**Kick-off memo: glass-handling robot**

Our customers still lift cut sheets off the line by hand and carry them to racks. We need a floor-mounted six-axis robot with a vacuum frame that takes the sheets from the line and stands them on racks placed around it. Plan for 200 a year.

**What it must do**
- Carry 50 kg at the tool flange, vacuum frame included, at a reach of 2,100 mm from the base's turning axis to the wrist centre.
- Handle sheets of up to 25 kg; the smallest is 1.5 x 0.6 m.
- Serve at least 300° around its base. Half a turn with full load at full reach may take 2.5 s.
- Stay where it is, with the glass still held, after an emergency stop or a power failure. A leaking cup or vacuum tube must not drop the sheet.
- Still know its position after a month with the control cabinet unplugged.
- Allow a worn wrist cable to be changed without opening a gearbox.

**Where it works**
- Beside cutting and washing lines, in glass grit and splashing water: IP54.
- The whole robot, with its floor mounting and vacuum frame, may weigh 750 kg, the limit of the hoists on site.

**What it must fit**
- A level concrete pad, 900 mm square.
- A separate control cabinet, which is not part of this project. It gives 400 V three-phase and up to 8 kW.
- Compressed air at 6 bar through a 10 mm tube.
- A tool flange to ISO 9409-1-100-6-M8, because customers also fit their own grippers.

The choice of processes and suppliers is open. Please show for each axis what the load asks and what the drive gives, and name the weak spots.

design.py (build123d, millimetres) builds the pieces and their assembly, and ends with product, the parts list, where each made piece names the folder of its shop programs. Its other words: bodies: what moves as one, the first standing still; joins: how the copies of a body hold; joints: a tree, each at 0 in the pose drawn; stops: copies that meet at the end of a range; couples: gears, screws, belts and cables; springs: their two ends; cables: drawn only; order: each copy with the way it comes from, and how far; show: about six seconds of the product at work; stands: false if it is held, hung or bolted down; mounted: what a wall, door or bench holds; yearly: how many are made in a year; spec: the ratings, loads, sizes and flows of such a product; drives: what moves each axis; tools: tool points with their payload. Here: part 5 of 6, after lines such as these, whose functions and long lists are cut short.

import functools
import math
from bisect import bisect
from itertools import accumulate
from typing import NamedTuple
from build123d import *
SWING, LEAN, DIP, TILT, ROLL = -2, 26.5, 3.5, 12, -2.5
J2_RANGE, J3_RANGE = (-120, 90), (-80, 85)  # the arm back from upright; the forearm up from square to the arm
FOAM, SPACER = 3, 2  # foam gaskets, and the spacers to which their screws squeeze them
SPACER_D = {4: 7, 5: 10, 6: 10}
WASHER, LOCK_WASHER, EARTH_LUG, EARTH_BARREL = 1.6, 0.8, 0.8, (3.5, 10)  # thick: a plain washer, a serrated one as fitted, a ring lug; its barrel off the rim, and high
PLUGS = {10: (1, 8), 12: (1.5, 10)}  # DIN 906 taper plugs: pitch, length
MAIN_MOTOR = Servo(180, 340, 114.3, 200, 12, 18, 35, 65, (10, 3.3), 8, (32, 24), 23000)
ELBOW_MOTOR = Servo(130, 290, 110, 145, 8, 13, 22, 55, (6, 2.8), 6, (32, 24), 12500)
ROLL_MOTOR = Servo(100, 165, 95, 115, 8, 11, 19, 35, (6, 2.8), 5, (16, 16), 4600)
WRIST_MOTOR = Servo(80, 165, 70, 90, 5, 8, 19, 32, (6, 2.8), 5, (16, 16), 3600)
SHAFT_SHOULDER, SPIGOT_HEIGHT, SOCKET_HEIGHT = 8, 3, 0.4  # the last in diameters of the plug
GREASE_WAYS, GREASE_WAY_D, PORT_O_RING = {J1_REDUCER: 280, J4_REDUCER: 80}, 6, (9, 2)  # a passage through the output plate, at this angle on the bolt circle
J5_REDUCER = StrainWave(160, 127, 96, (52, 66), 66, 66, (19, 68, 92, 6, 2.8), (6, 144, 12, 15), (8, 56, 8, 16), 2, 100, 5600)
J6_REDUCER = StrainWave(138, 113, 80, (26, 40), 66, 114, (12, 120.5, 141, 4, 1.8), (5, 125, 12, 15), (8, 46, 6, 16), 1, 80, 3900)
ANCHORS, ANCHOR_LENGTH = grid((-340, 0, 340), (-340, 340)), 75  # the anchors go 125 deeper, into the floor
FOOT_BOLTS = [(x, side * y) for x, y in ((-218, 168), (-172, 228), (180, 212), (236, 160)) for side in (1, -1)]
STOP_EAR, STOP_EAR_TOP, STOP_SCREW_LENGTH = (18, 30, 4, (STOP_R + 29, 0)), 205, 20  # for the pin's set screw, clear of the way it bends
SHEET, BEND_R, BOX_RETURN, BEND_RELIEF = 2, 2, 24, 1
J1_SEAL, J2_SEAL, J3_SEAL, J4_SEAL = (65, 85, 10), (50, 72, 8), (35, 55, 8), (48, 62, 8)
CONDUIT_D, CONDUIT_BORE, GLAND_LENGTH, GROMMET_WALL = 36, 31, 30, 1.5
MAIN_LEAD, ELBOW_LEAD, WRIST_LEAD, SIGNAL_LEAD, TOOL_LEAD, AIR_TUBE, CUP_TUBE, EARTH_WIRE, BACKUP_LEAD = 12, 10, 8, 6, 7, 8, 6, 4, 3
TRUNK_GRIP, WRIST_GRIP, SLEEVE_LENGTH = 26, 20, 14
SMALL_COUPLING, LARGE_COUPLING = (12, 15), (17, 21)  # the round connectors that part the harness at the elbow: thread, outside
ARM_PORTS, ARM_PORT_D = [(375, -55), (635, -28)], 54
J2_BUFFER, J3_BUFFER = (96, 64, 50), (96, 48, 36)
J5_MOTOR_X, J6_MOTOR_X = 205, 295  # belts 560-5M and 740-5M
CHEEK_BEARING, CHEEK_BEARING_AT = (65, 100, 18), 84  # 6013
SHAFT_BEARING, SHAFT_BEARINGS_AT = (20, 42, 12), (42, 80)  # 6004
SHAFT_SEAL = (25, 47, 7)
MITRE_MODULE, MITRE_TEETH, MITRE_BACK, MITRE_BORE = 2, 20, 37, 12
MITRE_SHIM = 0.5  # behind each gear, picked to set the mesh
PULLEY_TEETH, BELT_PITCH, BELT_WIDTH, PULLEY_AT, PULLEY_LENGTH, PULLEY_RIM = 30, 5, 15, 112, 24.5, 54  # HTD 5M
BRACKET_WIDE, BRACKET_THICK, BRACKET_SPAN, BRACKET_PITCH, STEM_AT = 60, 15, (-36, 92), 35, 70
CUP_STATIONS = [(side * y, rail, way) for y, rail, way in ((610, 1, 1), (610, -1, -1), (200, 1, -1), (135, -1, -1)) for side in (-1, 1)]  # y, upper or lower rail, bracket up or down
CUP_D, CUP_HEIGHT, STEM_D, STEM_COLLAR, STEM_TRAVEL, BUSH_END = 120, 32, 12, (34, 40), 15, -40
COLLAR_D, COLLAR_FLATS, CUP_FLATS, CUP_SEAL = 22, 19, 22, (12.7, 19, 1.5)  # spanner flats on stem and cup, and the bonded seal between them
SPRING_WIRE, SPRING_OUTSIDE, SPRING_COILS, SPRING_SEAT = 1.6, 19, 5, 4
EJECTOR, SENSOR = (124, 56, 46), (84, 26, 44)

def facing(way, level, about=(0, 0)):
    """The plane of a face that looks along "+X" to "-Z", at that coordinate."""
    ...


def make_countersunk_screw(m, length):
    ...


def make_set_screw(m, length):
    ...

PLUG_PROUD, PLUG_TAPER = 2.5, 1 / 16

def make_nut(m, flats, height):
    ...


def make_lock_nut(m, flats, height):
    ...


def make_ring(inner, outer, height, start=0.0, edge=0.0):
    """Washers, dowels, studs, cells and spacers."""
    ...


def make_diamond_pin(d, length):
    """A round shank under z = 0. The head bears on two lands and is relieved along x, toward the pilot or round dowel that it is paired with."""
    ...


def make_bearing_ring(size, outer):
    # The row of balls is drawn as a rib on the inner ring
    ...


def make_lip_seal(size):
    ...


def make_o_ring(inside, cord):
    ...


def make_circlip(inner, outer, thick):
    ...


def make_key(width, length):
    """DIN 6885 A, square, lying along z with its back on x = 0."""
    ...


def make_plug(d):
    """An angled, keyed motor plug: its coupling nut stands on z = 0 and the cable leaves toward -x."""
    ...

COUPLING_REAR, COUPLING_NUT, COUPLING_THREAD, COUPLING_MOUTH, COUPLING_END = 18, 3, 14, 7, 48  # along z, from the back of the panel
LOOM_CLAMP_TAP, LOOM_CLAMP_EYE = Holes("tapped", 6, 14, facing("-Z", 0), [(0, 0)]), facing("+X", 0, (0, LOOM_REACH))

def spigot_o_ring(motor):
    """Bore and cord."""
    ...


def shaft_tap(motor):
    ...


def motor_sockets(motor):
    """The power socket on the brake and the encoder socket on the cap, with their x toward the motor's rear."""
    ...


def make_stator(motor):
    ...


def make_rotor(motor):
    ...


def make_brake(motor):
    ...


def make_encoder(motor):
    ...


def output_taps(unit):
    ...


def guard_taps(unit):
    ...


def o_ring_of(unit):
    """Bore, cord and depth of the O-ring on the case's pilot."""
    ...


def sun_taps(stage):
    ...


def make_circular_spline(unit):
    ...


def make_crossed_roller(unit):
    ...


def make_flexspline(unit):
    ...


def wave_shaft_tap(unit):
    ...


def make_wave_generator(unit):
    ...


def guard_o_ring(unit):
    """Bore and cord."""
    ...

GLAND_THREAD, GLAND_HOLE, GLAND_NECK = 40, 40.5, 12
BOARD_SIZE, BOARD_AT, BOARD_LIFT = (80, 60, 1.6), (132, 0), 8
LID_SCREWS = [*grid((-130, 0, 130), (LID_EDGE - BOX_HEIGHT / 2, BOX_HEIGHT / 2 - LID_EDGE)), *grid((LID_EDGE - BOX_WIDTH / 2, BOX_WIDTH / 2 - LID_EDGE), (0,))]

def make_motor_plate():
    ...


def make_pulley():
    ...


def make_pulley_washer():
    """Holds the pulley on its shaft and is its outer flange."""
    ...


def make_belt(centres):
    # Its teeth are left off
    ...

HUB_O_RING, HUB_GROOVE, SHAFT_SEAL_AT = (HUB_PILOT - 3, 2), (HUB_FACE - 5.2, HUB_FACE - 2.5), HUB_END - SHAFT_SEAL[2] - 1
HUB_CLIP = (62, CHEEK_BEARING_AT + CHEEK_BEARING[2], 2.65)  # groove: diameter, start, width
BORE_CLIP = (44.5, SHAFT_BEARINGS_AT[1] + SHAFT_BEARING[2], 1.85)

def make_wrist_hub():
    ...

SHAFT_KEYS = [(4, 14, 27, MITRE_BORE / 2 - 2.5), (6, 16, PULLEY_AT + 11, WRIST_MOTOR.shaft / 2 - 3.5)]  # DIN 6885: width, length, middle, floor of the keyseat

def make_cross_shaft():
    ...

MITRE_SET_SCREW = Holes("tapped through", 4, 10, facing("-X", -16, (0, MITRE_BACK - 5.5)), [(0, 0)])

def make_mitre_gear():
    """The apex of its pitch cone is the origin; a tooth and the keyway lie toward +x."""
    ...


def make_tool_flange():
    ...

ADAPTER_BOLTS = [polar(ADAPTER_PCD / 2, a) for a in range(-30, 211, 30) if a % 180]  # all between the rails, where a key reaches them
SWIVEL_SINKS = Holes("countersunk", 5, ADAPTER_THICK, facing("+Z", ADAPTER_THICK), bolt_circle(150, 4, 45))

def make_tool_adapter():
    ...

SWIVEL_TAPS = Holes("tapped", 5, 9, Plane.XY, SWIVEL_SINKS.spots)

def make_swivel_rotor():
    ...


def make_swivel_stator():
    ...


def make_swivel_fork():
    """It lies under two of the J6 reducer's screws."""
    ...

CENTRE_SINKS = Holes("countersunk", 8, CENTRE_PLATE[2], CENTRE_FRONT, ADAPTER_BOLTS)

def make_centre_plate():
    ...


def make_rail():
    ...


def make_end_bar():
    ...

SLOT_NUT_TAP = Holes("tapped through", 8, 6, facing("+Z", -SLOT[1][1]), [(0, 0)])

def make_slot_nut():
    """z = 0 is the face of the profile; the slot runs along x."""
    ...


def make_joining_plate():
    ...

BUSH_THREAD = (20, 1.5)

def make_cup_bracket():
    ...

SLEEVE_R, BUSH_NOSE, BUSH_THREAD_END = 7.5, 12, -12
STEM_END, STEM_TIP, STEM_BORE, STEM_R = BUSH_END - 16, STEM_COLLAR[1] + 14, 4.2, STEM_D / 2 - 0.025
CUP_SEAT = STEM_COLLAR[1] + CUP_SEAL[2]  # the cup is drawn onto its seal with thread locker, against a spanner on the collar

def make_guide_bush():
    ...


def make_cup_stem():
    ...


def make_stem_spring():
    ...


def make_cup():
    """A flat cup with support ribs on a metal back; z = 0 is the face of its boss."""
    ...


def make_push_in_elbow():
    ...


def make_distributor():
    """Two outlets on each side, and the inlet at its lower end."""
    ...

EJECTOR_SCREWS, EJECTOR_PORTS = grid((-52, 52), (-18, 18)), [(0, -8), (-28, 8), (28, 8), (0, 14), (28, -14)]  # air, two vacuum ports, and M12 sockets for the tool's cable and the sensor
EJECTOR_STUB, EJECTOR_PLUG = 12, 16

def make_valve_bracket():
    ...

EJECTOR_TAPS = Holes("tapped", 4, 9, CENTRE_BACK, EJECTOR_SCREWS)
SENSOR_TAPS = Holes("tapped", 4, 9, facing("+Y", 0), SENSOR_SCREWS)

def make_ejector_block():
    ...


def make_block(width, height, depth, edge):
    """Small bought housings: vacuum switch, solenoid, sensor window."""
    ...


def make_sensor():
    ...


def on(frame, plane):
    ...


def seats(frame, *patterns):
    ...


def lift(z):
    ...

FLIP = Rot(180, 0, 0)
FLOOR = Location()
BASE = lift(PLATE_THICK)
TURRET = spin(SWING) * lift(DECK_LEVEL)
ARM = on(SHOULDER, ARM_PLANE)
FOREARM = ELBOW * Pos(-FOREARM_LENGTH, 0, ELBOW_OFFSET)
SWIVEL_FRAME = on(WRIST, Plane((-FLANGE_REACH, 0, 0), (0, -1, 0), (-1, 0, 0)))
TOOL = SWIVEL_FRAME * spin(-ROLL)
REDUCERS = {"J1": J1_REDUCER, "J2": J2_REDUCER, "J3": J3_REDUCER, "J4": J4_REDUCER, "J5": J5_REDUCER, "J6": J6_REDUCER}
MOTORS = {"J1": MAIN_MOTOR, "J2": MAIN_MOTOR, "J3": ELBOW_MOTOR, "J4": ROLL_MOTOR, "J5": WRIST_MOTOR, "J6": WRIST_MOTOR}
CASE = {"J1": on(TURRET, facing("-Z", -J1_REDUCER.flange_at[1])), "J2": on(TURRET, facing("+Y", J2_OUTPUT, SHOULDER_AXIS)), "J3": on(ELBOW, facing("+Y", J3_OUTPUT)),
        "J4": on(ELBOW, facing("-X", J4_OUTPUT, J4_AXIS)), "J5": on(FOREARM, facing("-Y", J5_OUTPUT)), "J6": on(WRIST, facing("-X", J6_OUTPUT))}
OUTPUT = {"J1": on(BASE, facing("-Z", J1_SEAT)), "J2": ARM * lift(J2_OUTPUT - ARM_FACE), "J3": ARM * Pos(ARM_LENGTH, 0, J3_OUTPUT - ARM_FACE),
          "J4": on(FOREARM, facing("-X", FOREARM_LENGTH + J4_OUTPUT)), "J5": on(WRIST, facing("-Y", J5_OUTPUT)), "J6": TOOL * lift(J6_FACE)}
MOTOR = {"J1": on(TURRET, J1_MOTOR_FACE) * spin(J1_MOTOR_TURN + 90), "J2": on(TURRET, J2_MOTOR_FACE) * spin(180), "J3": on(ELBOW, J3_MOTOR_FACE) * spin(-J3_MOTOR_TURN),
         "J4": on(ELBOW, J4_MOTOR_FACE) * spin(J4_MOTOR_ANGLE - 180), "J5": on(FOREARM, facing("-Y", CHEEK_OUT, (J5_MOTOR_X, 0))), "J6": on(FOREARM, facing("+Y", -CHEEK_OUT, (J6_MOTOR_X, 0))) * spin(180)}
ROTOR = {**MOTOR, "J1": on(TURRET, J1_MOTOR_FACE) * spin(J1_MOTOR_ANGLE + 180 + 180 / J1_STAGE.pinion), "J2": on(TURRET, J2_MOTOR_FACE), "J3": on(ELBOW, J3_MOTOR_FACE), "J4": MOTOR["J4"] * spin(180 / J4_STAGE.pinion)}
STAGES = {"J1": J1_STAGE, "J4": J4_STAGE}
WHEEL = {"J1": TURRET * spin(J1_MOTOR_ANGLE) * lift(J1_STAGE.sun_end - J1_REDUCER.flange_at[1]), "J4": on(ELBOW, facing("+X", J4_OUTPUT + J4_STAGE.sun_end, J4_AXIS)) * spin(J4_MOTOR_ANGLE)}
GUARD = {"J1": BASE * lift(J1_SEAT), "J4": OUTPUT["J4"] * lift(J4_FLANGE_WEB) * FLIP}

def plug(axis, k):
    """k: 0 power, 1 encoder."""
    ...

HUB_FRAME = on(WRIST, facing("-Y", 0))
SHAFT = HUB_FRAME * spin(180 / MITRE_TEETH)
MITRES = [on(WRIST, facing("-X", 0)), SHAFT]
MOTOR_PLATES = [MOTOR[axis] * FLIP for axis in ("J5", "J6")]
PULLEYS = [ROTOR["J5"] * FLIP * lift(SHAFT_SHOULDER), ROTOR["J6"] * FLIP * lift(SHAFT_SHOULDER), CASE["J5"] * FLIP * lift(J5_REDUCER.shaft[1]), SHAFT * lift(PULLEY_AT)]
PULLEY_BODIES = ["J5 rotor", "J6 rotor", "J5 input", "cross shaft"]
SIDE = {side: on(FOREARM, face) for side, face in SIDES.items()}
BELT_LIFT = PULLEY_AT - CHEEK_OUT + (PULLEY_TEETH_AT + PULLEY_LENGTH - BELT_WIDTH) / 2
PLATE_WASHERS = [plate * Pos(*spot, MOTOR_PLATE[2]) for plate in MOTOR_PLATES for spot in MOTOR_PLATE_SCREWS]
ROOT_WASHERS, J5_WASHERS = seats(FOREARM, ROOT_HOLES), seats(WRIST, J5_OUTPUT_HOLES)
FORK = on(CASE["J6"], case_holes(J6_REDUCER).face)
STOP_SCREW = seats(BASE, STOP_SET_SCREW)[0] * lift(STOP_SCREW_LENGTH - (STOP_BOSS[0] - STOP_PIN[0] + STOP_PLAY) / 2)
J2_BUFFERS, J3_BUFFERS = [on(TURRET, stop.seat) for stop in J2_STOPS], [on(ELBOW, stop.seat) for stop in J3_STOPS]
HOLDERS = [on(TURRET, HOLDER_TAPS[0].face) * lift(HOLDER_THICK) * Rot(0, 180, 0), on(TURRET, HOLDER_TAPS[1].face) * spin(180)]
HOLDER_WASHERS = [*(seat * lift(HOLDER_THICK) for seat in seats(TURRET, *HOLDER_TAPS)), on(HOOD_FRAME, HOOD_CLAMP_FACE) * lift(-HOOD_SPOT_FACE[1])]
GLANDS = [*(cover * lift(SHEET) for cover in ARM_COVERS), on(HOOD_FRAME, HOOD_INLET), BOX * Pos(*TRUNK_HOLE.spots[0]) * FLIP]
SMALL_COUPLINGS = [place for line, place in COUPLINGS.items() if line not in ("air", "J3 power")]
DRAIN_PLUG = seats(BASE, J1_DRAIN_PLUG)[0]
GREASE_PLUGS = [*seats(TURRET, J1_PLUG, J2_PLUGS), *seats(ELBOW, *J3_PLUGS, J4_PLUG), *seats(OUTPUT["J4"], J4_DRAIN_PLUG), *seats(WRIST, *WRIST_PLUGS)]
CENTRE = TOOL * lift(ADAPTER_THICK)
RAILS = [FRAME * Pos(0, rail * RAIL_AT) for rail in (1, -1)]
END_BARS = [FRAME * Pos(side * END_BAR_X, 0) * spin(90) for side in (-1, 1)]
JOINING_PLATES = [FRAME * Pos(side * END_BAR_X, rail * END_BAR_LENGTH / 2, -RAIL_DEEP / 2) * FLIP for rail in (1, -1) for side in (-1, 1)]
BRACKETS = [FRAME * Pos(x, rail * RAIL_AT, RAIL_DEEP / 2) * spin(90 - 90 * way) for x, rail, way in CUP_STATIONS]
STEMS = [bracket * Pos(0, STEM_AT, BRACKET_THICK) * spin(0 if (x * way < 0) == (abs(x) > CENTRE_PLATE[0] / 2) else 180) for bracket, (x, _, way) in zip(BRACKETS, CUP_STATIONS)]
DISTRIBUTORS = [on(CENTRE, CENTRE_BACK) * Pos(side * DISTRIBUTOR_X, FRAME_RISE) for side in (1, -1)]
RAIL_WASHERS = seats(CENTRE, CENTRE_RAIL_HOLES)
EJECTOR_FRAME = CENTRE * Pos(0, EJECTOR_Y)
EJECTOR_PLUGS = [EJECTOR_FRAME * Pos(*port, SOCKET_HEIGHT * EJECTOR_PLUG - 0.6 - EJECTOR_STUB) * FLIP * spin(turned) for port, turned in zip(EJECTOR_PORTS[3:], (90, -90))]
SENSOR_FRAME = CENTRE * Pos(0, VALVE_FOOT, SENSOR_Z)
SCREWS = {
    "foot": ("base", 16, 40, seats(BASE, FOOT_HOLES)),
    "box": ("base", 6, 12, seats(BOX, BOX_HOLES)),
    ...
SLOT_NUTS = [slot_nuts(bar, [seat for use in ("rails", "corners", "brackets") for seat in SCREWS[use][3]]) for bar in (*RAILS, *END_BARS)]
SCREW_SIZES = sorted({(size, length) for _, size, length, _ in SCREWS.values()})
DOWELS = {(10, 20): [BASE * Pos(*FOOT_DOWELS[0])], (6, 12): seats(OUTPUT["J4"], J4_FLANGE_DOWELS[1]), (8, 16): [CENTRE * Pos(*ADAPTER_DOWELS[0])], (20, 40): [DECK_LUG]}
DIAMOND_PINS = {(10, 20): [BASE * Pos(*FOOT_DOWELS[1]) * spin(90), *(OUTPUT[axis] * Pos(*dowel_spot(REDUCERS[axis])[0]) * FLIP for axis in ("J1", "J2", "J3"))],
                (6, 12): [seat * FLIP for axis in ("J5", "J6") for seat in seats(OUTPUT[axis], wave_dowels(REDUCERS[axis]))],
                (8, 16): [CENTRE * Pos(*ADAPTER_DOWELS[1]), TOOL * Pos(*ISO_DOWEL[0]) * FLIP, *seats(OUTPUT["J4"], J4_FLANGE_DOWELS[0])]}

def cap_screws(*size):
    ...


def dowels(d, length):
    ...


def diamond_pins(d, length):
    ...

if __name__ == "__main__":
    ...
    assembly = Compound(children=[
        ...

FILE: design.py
        CASE["J5"] * make_circular_spline(J5_REDUCER),  # J5 circular spline-1
        CASE["J5"] * make_crossed_roller(J5_REDUCER),  # J5 crossed roller-1
        OUTPUT["J5"] * make_flexspline(J5_REDUCER),  # J5 flexspline-1
        CASE["J5"] * make_wave_generator(J5_REDUCER),  # J5 wave generator-1
        MOTOR["J6"] * make_stator(WRIST_MOTOR),  # J6 stator-1
        ROTOR["J6"] * make_rotor(WRIST_MOTOR),  # J6 rotor-1
        MOTOR["J6"] * make_brake(WRIST_MOTOR),  # J6 brake-1
        MOTOR["J6"] * make_encoder(WRIST_MOTOR),  # J6 encoder-1
        plug("J6", 0) * make_plug(WRIST_MOTOR.plugs[0]),  # J6 power plug-1
        plug("J6", 1) * make_plug(WRIST_MOTOR.plugs[1]),  # J6 encoder plug-1
        CASE["J6"] * make_circular_spline(J6_REDUCER),  # J6 circular spline-1
        CASE["J6"] * make_crossed_roller(J6_REDUCER),  # J6 crossed roller-1
        OUTPUT["J6"] * make_flexspline(J6_REDUCER),  # J6 flexspline-1
        CASE["J6"] * make_wave_generator(J6_REDUCER),  # J6 wave generator-1
        CASE["J6"] * lift(-o_ring_of(J6_REDUCER)[2]) * make_o_ring(*o_ring_of(J6_REDUCER)[:2]),  # J6 O-ring-1
        *[place * make_motor_plate() for place in MOTOR_PLATES],  # Motor plate
        *[place * make_ring(6.4, 12, WASHER) for place in PLATE_WASHERS],  # Plate washer
        *[place * make_pulley() for place in PULLEYS],  # Pulley
        *[place * lift(PULLEY_LENGTH) * make_pulley_washer() for place in PULLEYS],  # Pulley washer
        SIDE[1] * lift(BELT_LIFT) * make_belt(J5_MOTOR_X),  # J5 belt-1
        SIDE[-1] * lift(BELT_LIFT) * make_belt(J6_MOTOR_X),  # J6 belt-1
        HUB_FRAME * make_wrist_hub(),  # Wrist hub-1
        HUB_FRAME * lift(sum(HUB_GROOVE) / 2) * make_o_ring(*HUB_O_RING),  # Hub O-ring-1
        HUB_FRAME * lift(CHEEK_BEARING_AT) * make_bearing_ring(CHEEK_BEARING, False),  # Cheek bearing inner-1
        HUB_FRAME * lift(CHEEK_BEARING_AT) * make_bearing_ring(CHEEK_BEARING, True),  # Cheek bearing outer-1
        HUB_FRAME * lift(HUB_CLIP[1]) * make_circlip(HUB_CLIP[0], 73, 2.5),  # Hub circlip-1
        SHAFT * make_cross_shaft(),  # Cross shaft-1
        *[SHAFT * lift(z) * make_bearing_ring(SHAFT_BEARING, False) for z in SHAFT_BEARINGS_AT],  # Shaft bearing inner
        *[SHAFT * lift(z) * make_bearing_ring(SHAFT_BEARING, True) for z in SHAFT_BEARINGS_AT],  # Shaft bearing outer
        HUB_FRAME * lift(BORE_CLIP[1]) * make_circlip(36.5, BORE_CLIP[0], 1.75),  # Bore circlip-1

        SHAFT * lift(BORE_CLIP[1]) * make_ring(SHAFT_BEARING[0], SHAFT_SEAL[0], PULLEY_AT - BORE_CLIP[1], edge=0.5),  # Seal sleeve-1
        HUB_FRAME * lift(SHAFT_SEAL_AT + SHAFT_SEAL[2]) * FLIP * make_lip_seal(SHAFT_SEAL),  # Shaft lip seal-1
        *[place * Pos(SHAFT_KEYS[0][3], 0, SHAFT_KEYS[0][2]) * make_key(*SHAFT_KEYS[0][:2]) for place in MITRES],  # Gear key
        SHAFT * Pos(SHAFT_KEYS[1][3], 0, SHAFT_KEYS[1][2]) * make_key(*SHAFT_KEYS[1][:2]),  # Pulley key-1
        *[place * make_mitre_gear() for place in MITRES],  # Mitre gear
        *[place * lift(MITRE_BACK) * make_ring(MITRE_BORE + 0.1, 18, MITRE_SHIM) for place in MITRES],  # Mitre shim
        *[seats(place, MITRE_SET_SCREW)[0] * lift(-2.01) * make_set_screw(4, 8) for place in MITRES],  # Gear set screw
        TOOL * make_tool_flange(),  # Tool flange-1
        TOOL * make_tool_adapter(),  # Tool adapter-1
        TOOL * make_swivel_rotor(),  # Swivel rotor-1
        SWIVEL_FRAME * make_swivel_stator(),  # Swivel stator-1
        FORK * make_swivel_fork(),  # Swivel fork-1
        *[seat * make_countersunk_screw(5, 25) for seat in seats(TOOL, SWIVEL_SINKS)],  # Swivel screw
        CENTRE * make_centre_plate(),  # Centre plate-1
        *[seat * make_countersunk_screw(8, 25) for seat in seats(CENTRE, CENTRE_SINKS)],  # Centre screw
        *[place * make_ring(8.4, 16, WASHER) for place in RAIL_WASHERS],  # Rail washer
        *[place * make_rail() for place in RAILS],  # Rail
        *[place * make_end_bar() for place in END_BARS],  # End bar
        *[place * make_joining_plate() for place in JOINING_PLATES],  # Joining plate
        *[place * make_slot_nut() for places in SLOT_NUTS for place in places],  # Slot nut
        *[place * make_cup_bracket() for place in BRACKETS],  # Cup bracket
        *[place * make_guide_bush() for place in STEMS],  # Guide bush
        *[place * FLIP * lift(BRACKET_THICK) * make_nut(20, 30, 10) for place in STEMS],  # Bush nut
        *[place * make_cup_stem() for place in STEMS],  # Cup stem
        *[place * lift(SPRING_SEAT) * make_stem_spring() for place in STEMS],  # Stem spring
        *[place * lift(BUSH_END) * FLIP * make_lock_nut(10, 16, 8.4) for place in STEMS],  # Stem nut
        *[place * lift(STEM_COLLAR[1]) * make_ring(*CUP_SEAL) for place in STEMS],  # Cup seal
        *[place * lift(CUP_SEAT) * make_cup() for place in STEMS],  # Cup
        *[place * lift(STEM_END) * make_push_in_elbow() for place in STEMS],  # Push-in elbow
        *[place * make_distributor() for place in DISTRIBUTORS],  # Distributor
        CENTRE * make_valve_bracket(),  # Valve bracket-1
        EJECTOR_FRAME * make_ejector_block(),  # Ejector block-1
        *[EJECTOR_FRAME * Pos(side * 40, 0, EJECTOR[2]) * make_block(30, 36, 12, 3) for side in (-1, 1)],  # Vacuum switch
        *[on(EJECTOR_FRAME, facing("+X" if side > 0 else "-X", side * EJECTOR[0] / 2, (0, 20))) * make_block(44, 32, 26, 3) for side in (-1, 1)],  # Solenoid
        *[place * make_plug(EJECTOR_PLUG) for place in EJECTOR_PLUGS],  # Tool plug
        SENSOR_FRAME * make_sensor(),  # Sensor-1
        SENSOR_FRAME * Pos(0, -10, SENSOR[2] / 2) * make_block(72, 16, 4, 2),  # Sensor window-1
        *dowels(20, 40),  # Dowel 20x40
        *dowels(10, 20),  # Dowel 10x20
        *dowels(8, 16),  # Dowel 8x16
        *dowels(6, 12),  # Dowel 6x12
        *diamond_pins(10, 20),  # Diamond pin 10x20
        *diamond_pins(8, 16),  # Diamond pin 8x16
        *diamond_pins(6, 12),  # Diamond pin 6x12
        *cap_screws(3, 6),  # Screw M3x6
        *cap_screws(4, 10),  # Screw M4x10
        *cap_screws(4, 12),  # Screw M4x12
        *cap_screws(4, 16),  # Screw M4x16
        *cap_screws(4, 25),  # Screw M4x25
        *cap_screws(5, 10),  # Screw M5x10
        *cap_screws(5, 12),  # Screw M5x12
        *cap_screws(5, 16),  # Screw M5x16
        *cap_screws(5, 20),  # Screw M5x20
        *cap_screws(5, 25),  # Screw M5x25
        *cap_screws(6, 10),  # Screw M6x10
        *cap_screws(6, 12),  # Screw M6x12
        *cap_screws(6, 16),  # Screw M6x16
        *cap_screws(6, 20),  # Screw M6x20
        *cap_screws(6, 25),  # Screw M6x25
        *cap_screws(6, 40),  # Screw M6x40
        *cap_screws(8, 16),  # Screw M8x16
        *cap_screws(8, 20),  # Screw M8x20
        *cap_screws(8, 25),  # Screw M8x25
        *cap_screws(8, 30),  # Screw M8x30
        *cap_screws(8, 35),  # Screw M8x35
        *cap_screws(10, 30),  # Screw M10x30
        *cap_screws(10, 45),  # Screw M10x45
        *cap_screws(12, 30),  # Screw M12x30
        *cap_screws(12, 35),  # Screw M12x35
        *cap_screws(12, 45),  # Screw M12x45
        *cap_screws(16, 40),  # Screw M16x40
        *cap_screws(16, 50),  # Screw M16x50
    ])


# ================================================================ parts list
def xyz(vector):
    return [round(v, 4) + 0.0 for v in vector]


def at(frame, *point):
    return xyz((frame * Pos(*point or (0, 0, 0))).position)


def along(frame, *way):
    """A direction of the frame; its z, if none is given."""
    return xyz(((frame * Pos(*way or (0, 0, 1))).position - frame.position).normalized())


def copies(name, count=1, first=1):
    return [f"{name}-{k}" for k in range(first, first + count)]


def one(*names):
    return [f"{name}-1" for name in names]


def screws(use):
    _, size, length, places = SCREWS[use]
    earlier = list(SCREWS.values())[:list(SCREWS).index(use)]
    return copies(f"Screw M{size}x{length}", len(places), 1 + sum(len(other[3]) for other in earlier if other[1:3] == (size, length)))


def thread(male, d, pitch, start, end):
    return {"male": male, "d": d, "pitch": pitch, "from": [0, 0, start], "to": [0, 0, end]}


def threads(*patterns):
    return [{"male": False, "d": h.size, "pitch": h.pitch, "from": at(h.face.location, *spot), "to": at(h.face.location, *spot, -h.depth)} for h in patterns for spot in h.spots]


def made(folder, material, finish, *planned):
    return {"folder": folder, "material": material, "finish": finish, **({"threads": list(planned)} if planned else {})}


def bought(name, material, finish, grams, taps=(), **words):
    return {"bought": name, "material": material, "finish": finish, "grams": round(grams, 1), **({"threads": list(taps)} if taps else {}), **words}


IRON, CAST_ALUMINIUM, ALUMINIUM, PROFILE = "ductile iron", "aluminium A356", "aluminium 6061-T6", "aluminium 6063-T6"
MILD_STEEL, STRUCTURAL_STEEL, SHEET_STEEL, C45, ALLOY_STEEL, GEAR_STEEL = "mild steel S235", "structural steel S355", "steel DC01", "steel C45", "alloy steel 42CrMo4", "case-hardening steel 16MnCr5"
WHITE, BLACK = "#f4f4f2 paint", "#17181a paint"
MOTOR_NAMES = {motor: f"AC servo motor {motor.frame} frame 400 V {rating}, 24 V brake {brake} N m, 23-bit absolute encoder, shaft seal"
               for motor, rating, brake in ((MAIN_MOTOR, "4.5 kW 28.6 N m", 43), (ELBOW_MOTOR, "3 kW 14.3 N m", 16), (ROLL_MOTOR, "1 kW 3.2 N m", 4), (WRIST_MOTOR, "1 kW 3.2 N m", 3.2))}
# Sizes and ratings follow these classes of reducer; their bolt patterns are estimates, to be checked against the units bought
REDUCER_NAMES = {"J1": "hollow two-stage cycloidal reducer, 200C class, 34.86:1, with output seal", "J2": "two-stage cycloidal reducer, 320E class, 171:1, with output seal",
                 "J3": "two-stage cycloidal reducer, 160E class, 145:1, with output seal", "J4": "hollow two-stage cycloidal reducer, 50C class, 32.54:1, with output seal",
                 "J5": "sealed strain wave reducer unit, 40 class, 100:1", "J6": "sealed strain wave reducer unit, 32 class, 80:1"}
MASS_SHARES = {"J1": (0.375, 0.349, 0.097, 0.011, 0.011, 0.027), "J2": (0.269, 0.395, 0.12, 0.021, 0.01, 0.013), "J3": (0.29, 0.383, 0.115, 0.02, 0.01, 0.017), "J4": (0.392, 0.33, 0.089, 0.009, 0.01, 0.053)}
WAVES = ("J5", "J6")


def motor_pieces(axis):
    motor, paint = MOTORS[axis], "#5c5d60 paint" if axis == "J4" else BLACK
    name, sockets = MOTOR_NAMES[motor], [{**thread(True, 0.75 * d, 1, 0, 0), "from": at(socket.location), "to": at(socket.location, 0, 0, SOCKET_HEIGHT * d - 0.6)} for socket, d in zip(motor_sockets(motor), motor.plugs)]
    return {f"{axis} stator": bought(name, ALUMINIUM, paint, 0.58 * motor.grams), f"{axis} rotor": bought(name, C45, "steel", 0.22 * motor.grams, threads(shaft_tap(motor))),
            f"{axis} brake": bought(name, C45, paint, 0.15 * motor.grams, sockets[:1]), f"{axis} encoder": bought(name, ALUMINIUM, paint, 0.05 * motor.grams, sockets[1:]),
            **{f"{axis} {use} plug": bought(f"angled keyed {use} plug M{0.75 * d:g}x1", "zinc", "black plastic", d ** 3 / 220, [thread(False, 0.75 * d, 1, 0, SOCKET_HEIGHT * d)]) for use, d in zip(("power", "encoder"), motor.plugs)}}


def bearing_pieces(use, name, grams):
    return {f"{use} {ring} ".strip(): bought(name, "bearing steel 100Cr6", "steel", share * grams) for ring, share in (("inner", 0.45), ("outer", 0.55))}


def o_ring(size):
    return {"bought": f"ORING {size[0]:g}x{size[1]}"}


def lip_seal(size):
    shaft, outside, width = size
    return bought(f"rotary lip seal {shaft} x {outside} x {width} FKM", "rubber FKM", "black rubber", 0.35 * outside)


def reducer_pieces(axis):
    unit = REDUCERS[axis]
    part = lambda share, *taps: bought(REDUCER_NAMES[axis], ALLOY_STEEL, "steel", share * unit.grams, threads(*taps))
    if axis in WAVES:
        return {f"{axis} circular spline": part(0.6), f"{axis} crossed roller": part(0.05), f"{axis} flexspline": part(0.21, output_taps(unit)), f"{axis} wave generator": part(0.14, *[wave_shaft_tap(unit)] * (axis == "J5"))}
    seal = {"J1": J1_SEAL, "J2": J2_SEAL, "J3": J3_SEAL, "J4": J4_SEAL}[axis]
    o_rings = {"O-ring": o_ring_of(unit), **({"tube O-ring": guard_o_ring(unit), "motor O-ring": spigot_o_ring(MOTORS[axis])} if axis in STAGES else {})}
    case, carrier, disc, crank, main_bearing, sun = MASS_SHARES[axis]
    return {f"{axis} reducer case": part(case), f"{axis} reducer carrier": part(carrier, output_taps(unit), *[guard_taps(unit)] * (axis == "J1")), f"{axis} reducer disc": part(disc), f"{axis} reducer crank": part(crank),
            f"{axis} reducer bearing": part(main_bearing), f"{axis} reducer sun": part(sun, *([sun_taps(STAGES[axis])] if axis in STAGES else [])),
            **{f"{axis} {name}": o_ring(size) for name, size in o_rings.items()}, f"{axis} lip seal": lip_seal(seal)}


EJECTOR_NAME = "two-circuit vacuum ejector 24 V 3 W with latching suction valves, blow-off valves, filters, check valves, switches and a sensor socket"
SENSOR_NAME = "ultrasonic distance sensor 24 V 1 W"
SWIVEL_NAME = "through-bore robot swivel for a 125 mm flange: rotary union for air, 10 bar, with slip ring, 12 x 2 A"
PIECES = {
    "Floor plate": made("floor_plate", MILD_STEEL, "#8e8d8b paint"),
    "Base": made("base", IRON, BLACK),
    "Base stop": made("base_stop", STRUCTURAL_STEEL, BLACK),
    "Turret lug": made("turret_lug", C45, WHITE),
    "Connector box": made("connector_box", SHEET_STEEL, BLACK),
    "Box end": made("box_end", SHEET_STEEL, BLACK),
    "Connector lid": made("connector_lid", SHEET_STEEL, BLACK),
    "Battery hatch": made("battery_hatch", SHEET_STEEL, BLACK),
    "Battery board": made("battery_board", "FR4", "green"),
    "Cell case": made("cell_case", "PA12", "black plastic"),
    "Turret": made("turret", IRON, WHITE),
    "Conduit holder": made("conduit_holder", "PA12", "dark grey plastic"),
    "Lead clamp": made("lead_clamp", "PA12", "black plastic"),
    "Tool line clamp": made("tool_line_clamp", "PA12", "black plastic"),
    "Lower arm": made("lower_arm", IRON, WHITE),
    "Coupling panel": made("coupling_panel", SHEET_STEEL, "zinc steel"),
    "Shoulder cover": made("shoulder_cover", SHEET_STEEL, WHITE),
    "Elbow cover": made("elbow_cover", SHEET_STEEL, WHITE),
    "Elbow housing": made("elbow_housing", CAST_ALUMINIUM, WHITE),
    "Junction hood": made("junction_hood", CAST_ALUMINIUM, WHITE),
    "J1 centre gear": made("j1_centre_gear", GEAR_STEEL, "steel"),
    "J4 centre gear": made("j4_centre_gear", GEAR_STEEL, "steel"),
    "J1 pinion": made("j1_pinion", GEAR_STEEL, "steel"),
    "J4 pinion": made("j4_pinion", GEAR_STEEL, "steel"),
    "J1 guard tube": made("j1_guard_tube", C45, "blackened steel"),
    "J4 guard tube": made("j4_guard_tube", C45, "blackened steel"),
    "J4 flange": made("j4_flange", "aluminium 7075-T6", WHITE),
    "Forearm": made("forearm", CAST_ALUMINIUM, WHITE),
    "J5 belt cover": made("j5_belt_cover", CAST_ALUMINIUM, BLACK),
    "J6 belt cover": made("j6_belt_cover", CAST_ALUMINIUM, BLACK),
    "J5 gasket": made("j5_gasket", "rubber NBR", "black rubber"),
    "J6 gasket": made("j6_gasket", "rubber NBR", "black rubber"),
    **{f"{place} gasket": made(f"{place.lower()}_gasket", "foam", "black rubber") for place in ("Box", "Lid", "Hatch", "Shoulder", "Elbow", "Hood")},  # closed-cell EPDM
    "Motor plate": made("motor_plate", MILD_STEEL, "blackened steel"),
    "Pulley washer": made("pulley_washer", SHEET_STEEL, "zinc steel"),
    "Tilt housing": made("tilt_housing", CAST_ALUMINIUM, WHITE),
    "Wrist hub": made("wrist_hub", C45, "blackened steel"),
    "Cross shaft": made("cross_shaft", ALLOY_STEEL, "steel"),
    "Tool flange": made("tool_flange", ALLOY_STEEL, "blackened steel"),
    "Tool adapter": made("tool_adapter", ALUMINIUM, "anodised aluminium"),
    "Swivel fork": made("swivel_fork", SHEET_STEEL, "zinc steel"),
    "Centre plate": made("centre_plate", ALUMINIUM, "anodised aluminium"),
    "Rail": made("rail", PROFILE, "anodised aluminium"),
    "End bar": made("end_bar", PROFILE, "anodised aluminium"),
    "Joining plate": made("joining_plate", ALUMINIUM, "anodised aluminium"),
    "Cup bracket": made("cup_bracket", ALUMINIUM, "anodised aluminium"),
    "Guide bush": made("guide_bush", "brass C360", "nickel", thread(True, *BUSH_THREAD, BUSH_END, BUSH_THREAD_END)),
    "Cup stem": made("cup_stem", "stainless steel 303", "stainless steel"),
    "Stem spring": made("stem_spring", "stainless steel 304", "stainless steel"),
    "Valve bracket": made("valve_bracket", "aluminium 5052-H32", "anodised aluminium"),
    **{name: entry for axis in MOTORS for name, entry in {**motor_pieces(axis), **reducer_pieces(axis)}.items()},
    **bearing_pieces("J1 bearing", "sealed ball bearing 6818-2RS, greased for life, 90 x 115 x 13", 290),
    **bearing_pieces("J4 bearing", "ball bearing 6812, 60 x 78 x 10", 105),
    **bearing_pieces("Cheek bearing", "sealed ball bearing 6013-2RS, 65 x 100 x 18", 440),
    **bearing_pieces("Shaft bearing", "sealed ball bearing 6004-2RS, 20 x 42 x 12", 69),
    "Seal sleeve": bought("hardened and ground inner ring IR 20 x 25 x 20", "bearing steel 100Cr6", "steel", 27),
    "Shaft lip seal": lip_seal(SHAFT_SEAL),
    "Hub O-ring": o_ring(HUB_O_RING),
    "J6 O-ring": o_ring(o_ring_of(J6_REDUCER)),
    "Port O-ring": o_ring(PORT_O_RING),
    "Mitre shim": bought(f"shim DIN 988 {MITRE_BORE} x 18 x {MITRE_SHIM}", "spring steel", "steel", 0.6),
    "Hub circlip": bought("circlip DIN 471 65 x 2.5", "spring steel", "blackened steel", 20, flexible=True),
    "Bore circlip": bought("circlip DIN 472 42 x 1.75", "spring steel", "blackened steel", 5.4, flexible=True),
    "Gear key": bought("parallel key DIN 6885 A 4 x 4 x 14", C45, "steel", 1.7),
    "Pulley key": bought("parallel key DIN 6885 A 6 x 6 x 16", C45, "steel", 4.2),
    "Mitre gear": bought("hardened mitre gear, module 2, 20 teeth, bore 12 with keyway", GEAR_STEEL, "blackened steel", 120, threads(MITRE_SET_SCREW)),
    "Gear set screw": {"bought": "ISO4026 M4x8"},
    "Pulley": bought("timing pulley HTD 30-5M-15 with one flange, bore 19 H7 with keyway", ALUMINIUM, "anodised aluminium", 77),
    "J5 belt": bought("timing belt HTD 560-5M-15", "rubber CR", "black rubber", 32),
    "J6 belt": bought("timing belt HTD 740-5M-15", "rubber CR", "black rubber", 42),
    "Plate washer": {"bought": "ISO7089 M6"},
    "Holder washer": bought("large washer ISO 7093 M6", MILD_STEEL, "zinc steel", 2.8),
    "Rail washer": {"bought": "ISO7089 M8"},
    "J5 washer": bought("hardened washer ISO 7089 M8, 300 HV", C45, "blackened steel", 1.8),
    "Root washer": bought("hardened washer ISO 7092 M10, 300 HV", C45, "blackened steel", 2.1),
    "Holder nut": {"bought": "ISO7040 M5"},
    "Earth washer": bought("serrated washer DIN 6798 A M4", "spring steel", "zinc steel", 0.2),
    "Large earth washer": bought("serrated washer DIN 6798 A M5", "spring steel", "zinc steel", 0.3),
    **{f"Ring lug M{m}": bought(f"ring terminal M{m} for 4 mm2, angled, tinned", "copper", "nickel", 0.45 * m) for m in (4, 5)},
    "Earth bar": bought("earth terminal bar, four ways to 10 mm2", "brass C360", "brass", 44),
    **{f"Spacer M{m}": bought(f"steel spacer {m + 0.3} x {d} x {SPACER}", MILD_STEEL, "zinc steel", (d ** 2 - m ** 2) / 90) for m, d in SPACER_D.items()},
    "Anchor stud": {"bought": f"ROD M16x{ANCHOR_LENGTH}"},
    "Anchor washer": {"bought": "ISO7089 M16"},
    "Anchor nut": {"bought": "ISO4032 M16"},
    "Clinch nut": {"bought": "CLINCH M5"},
    "Small clinch nut": {"bought": "CLINCH M4"},
    "Standoff": {"bought": f"STANDOFF M3x{BOARD_LIFT}"},
    "Cell": bought("lithium cell ER26500 3.6 V with leads and plug", "stainless steel 304", "#5a3c8c plastic", 53),
    "Power socket": bought("heavy-duty bulkhead connector 24B with gasket, keyed, modular, 500 V: 9 x 70 A, 16 x 16 A, 12 x 10 A and earth", "aluminium A380", "dark grey paint", 390),
    "Signal socket": bought("heavy-duty bulkhead connector 24B with gasket, keyed, 108 x 10 A and earth", "aluminium A380", "dark grey paint", 310),
    "Air inlet": bought("push-in bulkhead reducer, 10 to 8 mm tube, M16x1", "brass C360", "nickel", 38, [thread(True, 16, 1, -SHEET, -18)]),
    "Air union": bought("push-in bulkhead union, 8 mm tube, M16x1", "brass C360", "nickel", 38, [thread(True, 16, 1, -SHEET, -18)]),
    "Air inlet nut": bought("lock nut M16x1", "brass C360", "nickel", 8, [thread(False, 16, 1, 0, 5)]),
    "Port plug": bought(f"rubber blanking plug for a {ARM_PORT_D} mm hole", "rubber NBR", "black rubber", 12),
    **{f"Grommet {d}": bought(f"slit rubber grommet for {d} mm cable", "rubber NBR", "black rubber", 0.3 * d) for d in (SIGNAL_LEAD, WRIST_LEAD, ELBOW_LEAD)},
    **{f"Cable sleeve {d}": bought(f"slit rubber grommet sleeve for {d} mm cable", "rubber NBR", "black rubber", grams) for d, grams in ((TOOL_LEAD, 4), (AIR_TUBE, 1))},
    "Conduit gland": bought(f"two-part swivel conduit fitting M{GLAND_THREAD}x1.5 with seal and strain relief", "PA6", "dark grey plastic", 32, [thread(True, GLAND_THREAD, 1.5, 0, -GLAND_NECK)]),
    "Gland nut": bought(f"lock nut M{GLAND_THREAD}x1.5", "PA6", "dark grey plastic", 5, [thread(False, GLAND_THREAD, 1.5, 0, 6)]),
    "Loom sleeve": bought(f"slit rubber strain-relief sleeve, {TRUNK_GRIP} x {CONDUIT_BORE} x {SLEEVE_LENGTH}", "rubber NBR", "black rubber", 4),
    "Cable entry": bought("split cable entry frame 10B with four slit strain-relief grommets and gasket, IP54", "PA6", "black plastic", 75),
    **{f"Coupling {part} M{m}": bought(f"{name} M{m}x1{rating * (part != 'nut')}", "brass C360", "nickel", share * d ** 2, [thread(part == "socket", m, 1, *span)])
       for (m, d), rating in ((SMALL_COUPLING, ", keyed: 6 poles 630 V 8 A, or 8 or 12 poles for signals"), (LARGE_COUPLING, ", keyed, 6 poles 630 V 20 A"))
       for part, name, share, span in (("socket", "screened panel socket", 0.08, (0, COUPLING_THREAD)), ("nut", "lock nut", 0.01, (0, COUPLING_NUT)), ("plug", "screened straight plug", 0.12, (COUPLING_MOUTH, COUPLING_THREAD + 0.6)))},
    "Loom clip": bought(f"rubber-lined cable clamp DIN 3016, {TRUNK_GRIP} x 15", MILD_STEEL, "zinc steel", 22),
    "Loom clamp": bought(f"rubber-lined cable clamp {WRIST_GRIP} mm on an M6 pillar", MILD_STEEL, "zinc steel", 68, threads(LOOM_CLAMP_TAP)),
    **{name: bought("polyurethane stop buffer {} x {} x {} on a steel plate".format(*size), "TPU", "black rubber", grams) for name, size, grams in (("J2 buffer", J2_BUFFER, 620), ("Buffer", J3_BUFFER, 380))},
    "Stop set screw": {"bought": f"ISO4026 M8x{STOP_SCREW_LENGTH}"},
    **{name: bought(f"taper plug DIN 906 M{m}x{PLUGS[m][0]}", MILD_STEEL, "zinc steel", m ** 3 / 270, [thread(True, m, PLUGS[m][0], PLUG_PROUD, PLUG_PROUD - PLUGS[m][1])]) for name, m in (("Grease plug", 10), ("Drain plug", 12))},
    "Centre screw": {"bought": "ISO10642 M8x25", "finish": "blackened steel"},
    "Swivel screw": {"bought": "ISO10642 M5x25", "finish": "blackened steel"},
    "Swivel rotor": bought(SWIVEL_NAME, ALUMINIUM, "anodised aluminium", 700, threads(SWIVEL_TAPS)),
    "Swivel stator": bought(SWIVEL_NAME, ALUMINIUM, "anodised aluminium", 450),
    "Slot nut": bought("slot nut 8, M8", MILD_STEEL, "zinc steel", 11, threads(SLOT_NUT_TAP)),
    "Bush nut": {"bought": "ISO4035 M20x1.5"},
    "Stem nut": {"bought": "ISO7040 M10"},
    "Cup": bought("flat suction cup 120 mm, non-marking NBR on an aluminium back, M12", "rubber NBR", "black rubber", 135, [thread(False, 12, 1.75, 0, 13.5)]),
    "Cup seal": bought("bonded seal M12, {} x {} x {}, steel and NBR".format(*CUP_SEAL), MILD_STEEL, "zinc steel", 1.4),
    "Push-in elbow": bought("swivel push-in elbow M5 with sealing ring, for 6 mm tube", "brass C360", "nickel", 7, [thread(True, 5, 0.8, 0, 5)]),
    "Distributor": bought("push-in vacuum manifold, 8 mm to 4 x 6 mm", "PBT-GF30", "light grey plastic", 45),
    "Ejector block": bought(EJECTOR_NAME, ALUMINIUM, "aluminium", 420, [*threads(EJECTOR_TAPS), *({**thread(True, 12, 1, 0, 0), "from": [*port, 0], "to": [*port, -EJECTOR_STUB]} for port in EJECTOR_PORTS[3:])]),
    "Tool plug": bought("angled keyed plug M12x1: 12 poles for the tool's cable, 4 for the sensor", "zinc", "black plastic", 18, [thread(False, 12, 1, 0, SOCKET_HEIGHT * EJECTOR_PLUG)]),
    "Vacuum switch": bought(EJECTOR_NAME, "ABS", "#3b3590 plastic", 25),
    "Solenoid": bought(EJECTOR_NAME, "PA6", "black plastic", 70),
    "Sensor": bought(SENSOR_NAME, "PBT-GF30", "black plastic", 120, threads(SENSOR_TAPS)),
    "Sensor window": bought(SENSOR_NAME, "PC", "#e8702a plastic", 6),
    **{f"Dowel {d}x{length}": {"bought": f"ISO2338 {d}x{length}"} for d, length in DOWELS},
    **{f"Diamond pin {d}x{length}": bought(f"diamond locating pin {d} x {length}, hardened and ground, shank s7, head f7", "bearing steel 100Cr6", "steel", 0.00785 * make_diamond_pin(d, length).volume) for d, length in DIAMOND_PINS},
    **{f"Screw M{size}x{length}": {"bought": f"ISO4762 M{size}x{length}", "finish": "blackened steel"} for size, length in SCREW_SIZES},
}


# ================================================================ bodies and joints
def motor_unit(axis):
    return one(f"{axis} stator", f"{axis} brake", f"{axis} encoder", f"{axis} rotor")


def motor_body(axis):
    return [*motor_unit(axis)[:3], *one(f"{axis} power plug", f"{axis} encoder plug")]


def case_side(axis):
    if axis in WAVES:
        return one(f"{axis} circular spline", f"{axis} crossed roller")
    return [f"{axis} reducer case-1", *copies(f"{axis} reducer bearing", 2)]


def output_side(axis):
    return one(f"{axis} flexspline") if axis in WAVES else [f"{axis} reducer carrier-1", *copies(f"{axis} reducer disc", 2), *copies(f"{axis} reducer crank", 3)]


def drive_side(axis):
    """What stands still with the motor of a cycloidal axis."""
    return [*motor_body(axis), *case_side(axis), *one(f"{axis} O-ring", f"{axis} lip seal", *[f"{axis} bearing outer", f"{axis} motor O-ring"] * (axis in STAGES))]


CUPS = range(1, len(CUP_STATIONS) + 1)
NUT_COUNTS = [0, *accumulate(len(nuts) for nuts in SLOT_NUTS)]
LID_CLINCH_NUTS = copies("Clinch nut", len(LID_SCREWS))
BOX_NUTS, LID_NUTS, CELL_NUTS = copies("Small clinch nut", 6), copies("Small clinch nut", 13, 7), copies("Small clinch nut", 2, 20)
SOCKET_COPIES, COUPLING_NUTS, PLUG_COPIES = ([*copies(f"Coupling {part} M12", len(SMALL_COUPLINGS)), f"Coupling {part} M17-1"] for part in ("socket", "nut", "plug"))
GROMMETS, SLEEVES = ["Grommet 10-1", "Grommet 6-1", "Grommet 8-1", "Grommet 6-2"], one("Cable sleeve 8", "Cable sleeve 7")
LID_SPACERS, ARM_SPACERS = copies("Spacer M5", len(LID_SCREWS)), copies("Spacer M5", 12, len(LID_SCREWS) + 1)
FOOT_PINS, ADAPTER_PINS = (one(f"Dowel {size}", f"Diamond pin {size}") for size in ("10x20", "8x16"))
ARM_PINS, TILT_PINS = copies("Diamond pin 10x20", 2, 3), copies("Diamond pin 6x12", 2)
EJECTOR_UNIT = ["Ejector block-1", *copies("Vacuum switch", 2), *copies("Solenoid", 2)]
BODIES = {
    "base": one("Floor plate", "Base"),
    "turret": [*one("Turret", "Turret lug", "Dowel 20x40", "Lead clamp"), *copies("Conduit holder", 4), *copies("Holder nut", 2), *copies("Holder washer", 4), *copies("Loom sleeve", 2, 5), *copies("J2 buffer", 2),
               *drive_side("J1"), *drive_side("J2"), *copies("Grease plug", 3)],
    "J1 gear": one("J1 reducer sun", "J1 centre gear", "J1 bearing inner"),
    "J1 rotor": one("J1 rotor", "J1 pinion"),
    "J2 rotor": one("J2 rotor", "J2 reducer sun"),
    "lower arm": [*one("Lower arm", "Shoulder cover", "Elbow cover", "Shoulder gasket", "Elbow gasket"), *ARM_SPACERS, *copies("Gland nut", 2), "Large earth washer-2", "Ring lug M5-2",
                  *one("Coupling panel", "Air union"), "Air inlet nut-2", *SOCKET_COPIES, *COUPLING_NUTS, *PLUG_COPIES, *copies("Loom sleeve", 2),
                  *output_side("J2"), *output_side("J3"), *copies("Port plug", 2), *copies("Conduit gland", 2), *copies("Loom clip", 2), *ARM_PINS],
    "elbow": [*one("Elbow housing", "Junction hood", "Hood gasket", "Loom clamp"), *copies("Buffer", 2), *copies("Spacer M4", 4), "Conduit gland-3", "Gland nut-3", "Loom sleeve-3", "Holder washer-5",
              *GROMMETS, *drive_side("J3"), *drive_side("J4"), *copies("Grease plug", 3, 4)],
    "J3 rotor": one("J3 rotor", "J3 reducer sun"),
    "J4 gear": one("J4 reducer sun", "J4 centre gear", "J4 bearing inner"),
    "J4 rotor": one("J4 rotor", "J4 pinion"),
    "forearm": [*one("Forearm", "J4 flange", "J4 guard tube", "J4 tube O-ring", "Cheek bearing outer", *(f"{axis} {piece}" for axis in WAVES for piece in ("belt", "gasket", "belt cover"))), *output_side("J4"), *case_side("J5"),
                *motor_body("J5"), *motor_body("J6"), *copies("Motor plate", 2), *copies("Plate washer", 8), *SLEEVES, *copies("Root washer", len(ROOT_WASHERS)),
                "Dowel 6x12-1", "Diamond pin 8x16-3", "Loom clamp-2", "Tool line clamp-1", "Port O-ring-2", "Grease plug-7"],
    "J5 rotor": ["J5 rotor-1", "Pulley-1", "Pulley washer-1"],
    "J6 rotor": ["J6 rotor-1", "Pulley-2", "Pulley washer-2"],
    "J5 input": ["J5 wave generator-1", "Pulley-3", "Pulley washer-3"],
    "wrist": [*one("Tilt housing", "Wrist hub", "Cheek bearing inner", "Hub circlip", "Bore circlip", "Hub O-ring", "J6 O-ring", "Shaft lip seal", "Swivel stator", "Swivel fork"), *copies("Shaft bearing outer", 2),
              *output_side("J5"), *case_side("J6"), *TILT_PINS, *copies("J5 washer", len(J5_WASHERS)), *copies("Grease plug", 2, 8)],
    "cross shaft": [*one("Cross shaft", "Pulley key", "Seal sleeve"), "Gear key-2", "Pulley-4", "Pulley washer-4", "Mitre gear-2", "Mitre shim-2", "Gear set screw-2", *copies("Shaft bearing inner", 2)],
    "J6 input": one("J6 wave generator", "Mitre gear", "Mitre shim", "Gear key", "Gear set screw"),
    "tool": [*one("Tool flange", "Tool adapter", "Centre plate", "Valve bracket", "Sensor", "Sensor window"), *output_side("J6"), *EJECTOR_UNIT, *copies("Tool plug", 2), *copies("Centre screw", len(ADAPTER_BOLTS)), "Diamond pin 8x16-2", *ADAPTER_PINS, "Diamond pin 6x12-3",
             *copies("Rail washer", len(RAIL_WASHERS)), *copies("Rail", 2), *copies("End bar", 2), *copies("Joining plate", 4), *copies("Slot nut", NUT_COUNTS[-1]), *copies("Distributor", 2),
             "Swivel rotor-1", *copies("Swivel screw", 4), *(f"{piece}-{k}" for piece in ("Cup bracket", "Guide bush", "Bush nut", "Stem spring") for k in CUPS)],
    **{f"cup {k}": [f"{piece}-{k}" for piece in ("Cup stem", "Stem nut", "Cup seal", "Cup", "Push-in elbow")] for k in CUPS},
}
for use, (owner, *_) in SCREWS.items():
    BODIES[owner] += screws(use)

# Dowels (m6 in H7) and clinch parts grip by their own oversize, but are drawn at the size of their holes
JOINS = [
    *(["Connector box-1", copy, "press"] for copy in (*LID_CLINCH_NUTS[:-2], *BOX_NUTS, *copies("Standoff", 4))),
    *([end, nut, "press"] for end, nut in zip(copies("Box end", 2), LID_CLINCH_NUTS[-2:])),
    *(["Connector box-1", end, "weld"] for end in copies("Box end", 2)),
    *(["Connector lid-1", copy, "press"] for copy in LID_NUTS),
    *(["Battery hatch-1", copy, "press"] for copy in CELL_NUTS),
    *([f"Conduit gland-{k}", f"Loom sleeve-{k}", "press"] for k in range(1, len(GLANDS) + 1)),
    *([f"Conduit holder-{2 * k}", f"Loom sleeve-{len(GLANDS) + k}", "clamp"] for k in (1, 2)),
    *(["Junction hood-1", copy, "press"] for copy in GROMMETS),
    *(["Forearm-1", copy, "press"] for copy in SLEEVES),
    *(["Lower arm-1", copy, "press"] for copy in (*copies("Port plug", 2), *ARM_PINS)),
    *(["Floor plate-1", copy, "press"] for copy in FOOT_PINS),
    ["Base-1", "Diamond pin 10x20-2", "press"],
    *(["J4 flange-1", copy, "press"] for copy in ("Dowel 6x12-1", "Diamond pin 8x16-3")),
    *(["Tilt housing-1", copy, "press"] for copy in TILT_PINS),
    ["Tool flange-1", "Diamond pin 6x12-3", "press"],
    *(["Tool adapter-1", copy, "press"] for copy in ("Diamond pin 8x16-2", *ADAPTER_PINS)),
    *(["Turret-1", copy, "press"] for copy in one("J1 lip seal", "J2 lip seal", "Dowel 20x40")),
    *(["Elbow housing-1", copy, "press"] for copy in one("J3 lip seal", "J4 lip seal")),
    *([f"{axis} centre gear-1", f"{axis} bearing inner-1", "press"] for axis in STAGES),
    *(["Wrist hub-1", copy, "press"] for copy in one("Cheek bearing inner", "Shaft lip seal")),
    *(["Cross shaft-1", copy, "press"] for copy in (*copies("Shaft bearing inner", 2), "Seal sleeve-1")),
]


def hinge(name, parent, child, frame, way=(0, 0, 1), limits=None):
    return {"name": name, "type": "hinge", "on": parent, "moves": child, "at": at(frame), "axis": along(frame, *way), **({"range": limits} if limits else {})}

# Just beyond their ranges the stop pin ends J1, and a buffer each end of J2 and J3; the controller sets the wrist's limits.
# The ranges are the bare arm's. With this tool on, the controller keeps it off the forearm, which its sensor's plug meets at 108 down on J5
JOINTS = [
    hinge("J1", "base", "turret", TURRET, limits=[-170 - SWING, 170 - SWING]),
    hinge("J2", "turret", "lower arm", CASE["J2"], limits=[end - LEAN for end in J2_RANGE]),
    hinge("J3", "lower arm", "elbow", CASE["J3"], limits=[end + LEAN + DIP for end in J3_RANGE]),
    hinge("J4", "elbow", "forearm", CASE["J4"], limits=[-180, 180]),
    hinge("J5", "forearm", "wrist", FOREARM, (0, 1, 0), [-120 - TILT, 120 - TILT]),
    hinge("J6", "wrist", "tool", TOOL, limits=[-360, 360]),
    hinge("J1 gear", "turret", "J1 gear", WHEEL["J1"]),
    hinge("J1 rotor", "turret", "J1 rotor", MOTOR["J1"]),
    hinge("J2 rotor", "turret", "J2 rotor", MOTOR["J2"], (0, 0, -1)),
    hinge("J3 rotor", "elbow", "J3 rotor", MOTOR["J3"], (0, 0, -1)),
    hinge("J4 gear", "elbow", "J4 gear", WHEEL["J4"], (0, 0, -1)),
    hinge("J4 rotor", "elbow", "J4 rotor", MOTOR["J4"], (0, 0, -1)),
    hinge("J5 input", "forearm", "J5 input", PULLEYS[2]),
    hinge("J5 rotor", "forearm", "J5 rotor", PULLEYS[0]),
    hinge("J6 input", "wrist", "J6 input", MITRES[0]),
    hinge("cross shaft", "wrist", "cross shaft", SHAFT),
    hinge("J6 rotor", "forearm", "J6 rotor", PULLEYS[1]),
    *({"name": f"cup {k}", "type": "slide", "on": "tool", "moves": f"cup {k}", "at": at(stem), "axis": along(stem), "range": [-STEM_TRAVEL, 0]} for k, stem in zip(CUPS, STEMS)),
]
COUPLES = [
    *({"follows": follower, "drive": axis, "ratio": way * REDUCERS[axis].ratio, "between": one(f"{axis} reducer sun", f"{axis} reducer crank"), "unit": True}
      for axis, follower, way in (("J1", "J1 gear", -1), ("J2", "J2 rotor", 1), ("J3", "J3 rotor", -1), ("J4", "J4 gear", 1))),
    *({"follows": f"{axis} rotor", "drive": f"{axis} gear", "ratio": -stage.wheel / stage.pinion, "between": one(f"{axis} pinion", f"{axis} centre gear")} for axis, stage in STAGES.items()),
    *({"follows": f"{axis} input", "drive": axis, "ratio": -REDUCERS[axis].ratio, "between": one(f"{axis} wave generator", f"{axis} flexspline"), "unit": True} for axis in WAVES),
    {"follows": "J5 rotor", "drive": "J5 input", "between": ["Pulley-1", "Pulley-3"], "belt": "J5 belt-1"},
    {"follows": "cross shaft", "drive": "J6 input", "ratio": -1, "between": ["Mitre gear-2", "Mitre gear-1"]},
    {"follows": "J6 rotor", "drive": "cross shaft", "between": ["Pulley-2", "Pulley-4"], "belt": "J6 belt-1"},
]
# Rated and peak torque at the joint, and speed. Neither torque is above the reducer's rating, or above the motor's times the ratio
# at 80 % (cycloidal) or 72 % (belt and strain wave). At full speed the motors run about 3,000 rpm.
# The mitre gears run in semi-fluid grease (NLGI 00), which fills four fifths of the tilt housing; liquid gasket seals its J5 output face.
RATINGS = {"J1": (1960, 4900, 125), "J2": (3136, 7840, 105), "J3": (1568, 3920, 120), "J4": (255, 660, 180), "J5": (230, 568, 180), "J6": (130, 304, 225)}
DRIVES = [{"joint": axis, "by": one(f"{axis} stator", f"{axis} rotor"), "rated": rated, "peak": peak, "speed": speed, "brake": True, **({"with": "J5"} if axis == "J6" else {})} for axis, (rated, peak, speed) in RATINGS.items()]


# ================================================================ order of assembly
UP, DOWN = (0, 0, 1), (0, 0, -1)


def put(names, frame, way, travel):
    return {"put": [names] if isinstance(names, str) else names, "from": along(frame, *way), "travel": travel}


def group(name, first, *steps):
    return {"group": name, "steps": [{"put": [first] if isinstance(first, str) else first}, *steps]}


def fasten(use):
    _, size, length, places = SCREWS[use]
    return put(screws(use), places[0], UP, length + size)


def bring(name, frame, *moves):
    """One copy by several straight moves, listed from its place outward."""
    return {"put": [name], "path": [xyz(Vector(at(frame, *move)) - frame.position) for move in moves]}


def cycloid_group(axis):
    steps = [put(f"{axis} O-ring-1", CASE[axis], DOWN, 130)]
    if axis in STAGES:
        steps += [put(f"{axis} centre gear-1", WHEEL[axis], UP, 40), fasten(f"{axis} wheel"), bearing(f"{axis} bearing", WHEEL[axis], UP, 20)]
    return group(f"{axis} reducer", [*case_side(axis), *output_side(axis), *one(f"{axis} reducer sun") * (axis in STAGES)], *steps)


def bearing(use, frame, way, travel, k=1):
    """A bearing is warmed and pushed onto its journal by its inner ring."""
    return put([f"{use} inner-{k}", f"{use} outer-{k}"], frame, way, travel)


def plugs(axis):
    return put(one(f"{axis} power plug", f"{axis} encoder plug"), plug(axis, 0), UP, 20)


def main_motor(axis, gear, travel):
    """The motor takes its gear on the bench and goes in with it."""
    return [group(f"{axis} motor", motor_unit(axis), put(f"{axis} {gear}-1", MOTOR[axis], DOWN, 80), fasten(f"{axis} pinion")),
            *[put(f"{axis} motor O-ring-1", MOTOR[axis], UP, 15)] * (axis in STAGES), put(f"@{axis} motor", MOTOR[axis], UP, travel), fasten(f"{axis} motor")]


def guard_group(axis):
    return group(f"{axis} guard tube", f"{axis} guard tube-1", put(f"{axis} tube O-ring-1", GUARD[axis], UP, 170))


def grease_plugs(*numbers):
    return [put(f"Grease plug-{k}", GREASE_PLUGS[k - 1], UP, 15) for k in numbers]


def buffers(name, axis, places):
    return [step for k, place in enumerate(places, 1) for step in (put(f"{name}-{k}", place, UP, 20), fasten(f"{axis} buffer {k}"))]


def conduit_holder(k):
    seat, holder = HOLDER_WASHERS[2 * k - 1], HOLDERS[k - 1]
    return [put(f"Conduit holder-{2 * k - 1}", seat, UP, 10), put(f"Loom sleeve-{len(GLANDS) + k}", holder, (1, 0, 0), 40), put(f"Conduit holder-{2 * k}", holder, (1, 0, 0), 30),
            put(copies("Holder washer", 2, 2 * k - 1), seat, UP, 10), fasten(f"holder {k}"), put(f"Holder nut-{k}", seat, UP, 25)]


def fitting(k):
    return [put(f"Conduit gland-{k}", GLANDS[k - 1], UP, 20), put(f"Gland nut-{k}", GLANDS[k - 1], DOWN, 20), put(f"Loom sleeve-{k}", GLANDS[k - 1], UP, 45)]


def wrist_motor(axis, k):
    plate = MOTOR_PLATES[k - 1]
    return [group(f"{axis} motor", motor_unit(axis), put(f"Motor plate-{k}", plate, UP, 40), fasten(f"{axis} motor"), plugs(axis)),
            put(f"@{axis} motor", plate, UP, 200), put(copies("Plate washer", 4, 4 * k - 3), plate, UP, 40), fasten(f"{axis} motor plate")]


def belt_drive(axis, side, *pulleys):
    return [put([f"Pulley-{k}" for k in pulleys], SIDE[side], UP, 40), put(f"{axis} belt-1", SIDE[side], UP, 30), put([f"Pulley washer-{k}" for k in pulleys], SIDE[side], UP, 10),
            *(fasten(f"{PULLEY_BODIES[k - 1]} pulley") for k in pulleys), put(f"{axis} gasket-1", SIDE[side], UP, 50), put(f"{axis} belt cover-1", SIDE[side], UP, 50), fasten(f"{axis} cover")]


def bar_group(k, name, bar, length):
    """The nuts slide in from the end, the farthest first."""
    nuts = sorted(enumerate(SLOT_NUTS[k], NUT_COUNTS[k] + 1), key=lambda nut: round((bar.inverse() * nut[1]).position.X))
    stations = sorted({round((bar.inverse() * place).position.X) for _, place in nuts})
    return group(name.lower(), name, *(put([f"Slot nut-{n}" for n, place in nuts if round((bar.inverse() * place).position.X) == x], bar, (1, 0, 0), length / 2 - x + 15) for x in stations))


def all_cups(piece, way, travel):
    return put([f"{piece}-{k}" for k in CUPS], TOOL, way, travel)


ORDER = [
    cycloid_group("J1"),
    guard_group("J1"),
    group("turret", "Turret-1", put("J1 lip seal-1", TURRET, DOWN, 100), put("@J1 reducer", TURRET, DOWN, 100), fasten("J1 case"),
          put("@J1 guard tube", TURRET, DOWN, 200), fasten("J1 guard"), put("Dowel 20x40-1", TURRET, DOWN, 30), put("Turret lug-1", TURRET, DOWN, 30), fasten("deck lug")),
    group("pedestal", "Base-1", put(["Diamond pin 10x20-2", "Port O-ring-1"], BASE, UP, 110), put("Base stop-1", BASE, UP, 60), put("Stop set screw-1", STOP_SCREW, UP, 25), put("Drain plug-1", DRAIN_PLUG, UP, 15),
          put("@turret", BASE, UP, 120), fasten("J1 output")),
    {"put": ["Floor plate-1"]},
    put(FOOT_PINS, FLOOR, UP, 20),
    put(copies("Anchor stud", len(ANCHORS)), FLOOR, UP, 20),
    put(copies("Anchor washer", len(ANCHORS)), FLOOR, UP, 60),
    put(copies("Anchor nut", len(ANCHORS)), FLOOR, UP, 60),
    put("@pedestal", FLOOR, UP, 80),
    *(bring(name, BASE, (0, 0, 62), (0, math.copysign(250, y), 0)) for name, (_, y) in zip(screws("foot"), FOOT_BOLTS)),
    cycloid_group("J2"),
    put("@J2 reducer", CASE["J2"], UP, 130),
    fasten("J2 case"),
    put("J2 lip seal-1", MOTOR["J2"], UP, 25),
    *main_motor("J1", "pinion", 140),
    *main_motor("J2", "reducer sun", 120),
    *grease_plugs(1, 2, 3),
    *buffers("J2 buffer", "J2", J2_BUFFERS),
    group("lower arm", "Lower arm-1", put(ARM_PINS, ARM, DOWN, 30)),
    put("@lower arm", ARM, UP, 70),
    fasten("J2 output"),
    cycloid_group("J3"),
    cycloid_group("J4"),
    group("elbow", "Elbow housing-1", put("J3 lip seal-1", CASE["J3"], UP, 120), put("@J3 reducer", CASE["J3"], UP, 110), fasten("J3 case"),
          put("J4 lip seal-1", CASE["J4"], UP, 170), put("@J4 reducer", CASE["J4"], UP, 160), fasten("J4 case"), *buffers("Buffer", "J3", J3_BUFFERS), *grease_plugs(4, 5, 6)),
    put("@elbow", ARM, DOWN, 70),
    fasten("J3 output"),
    *main_motor("J3", "reducer sun", 170),
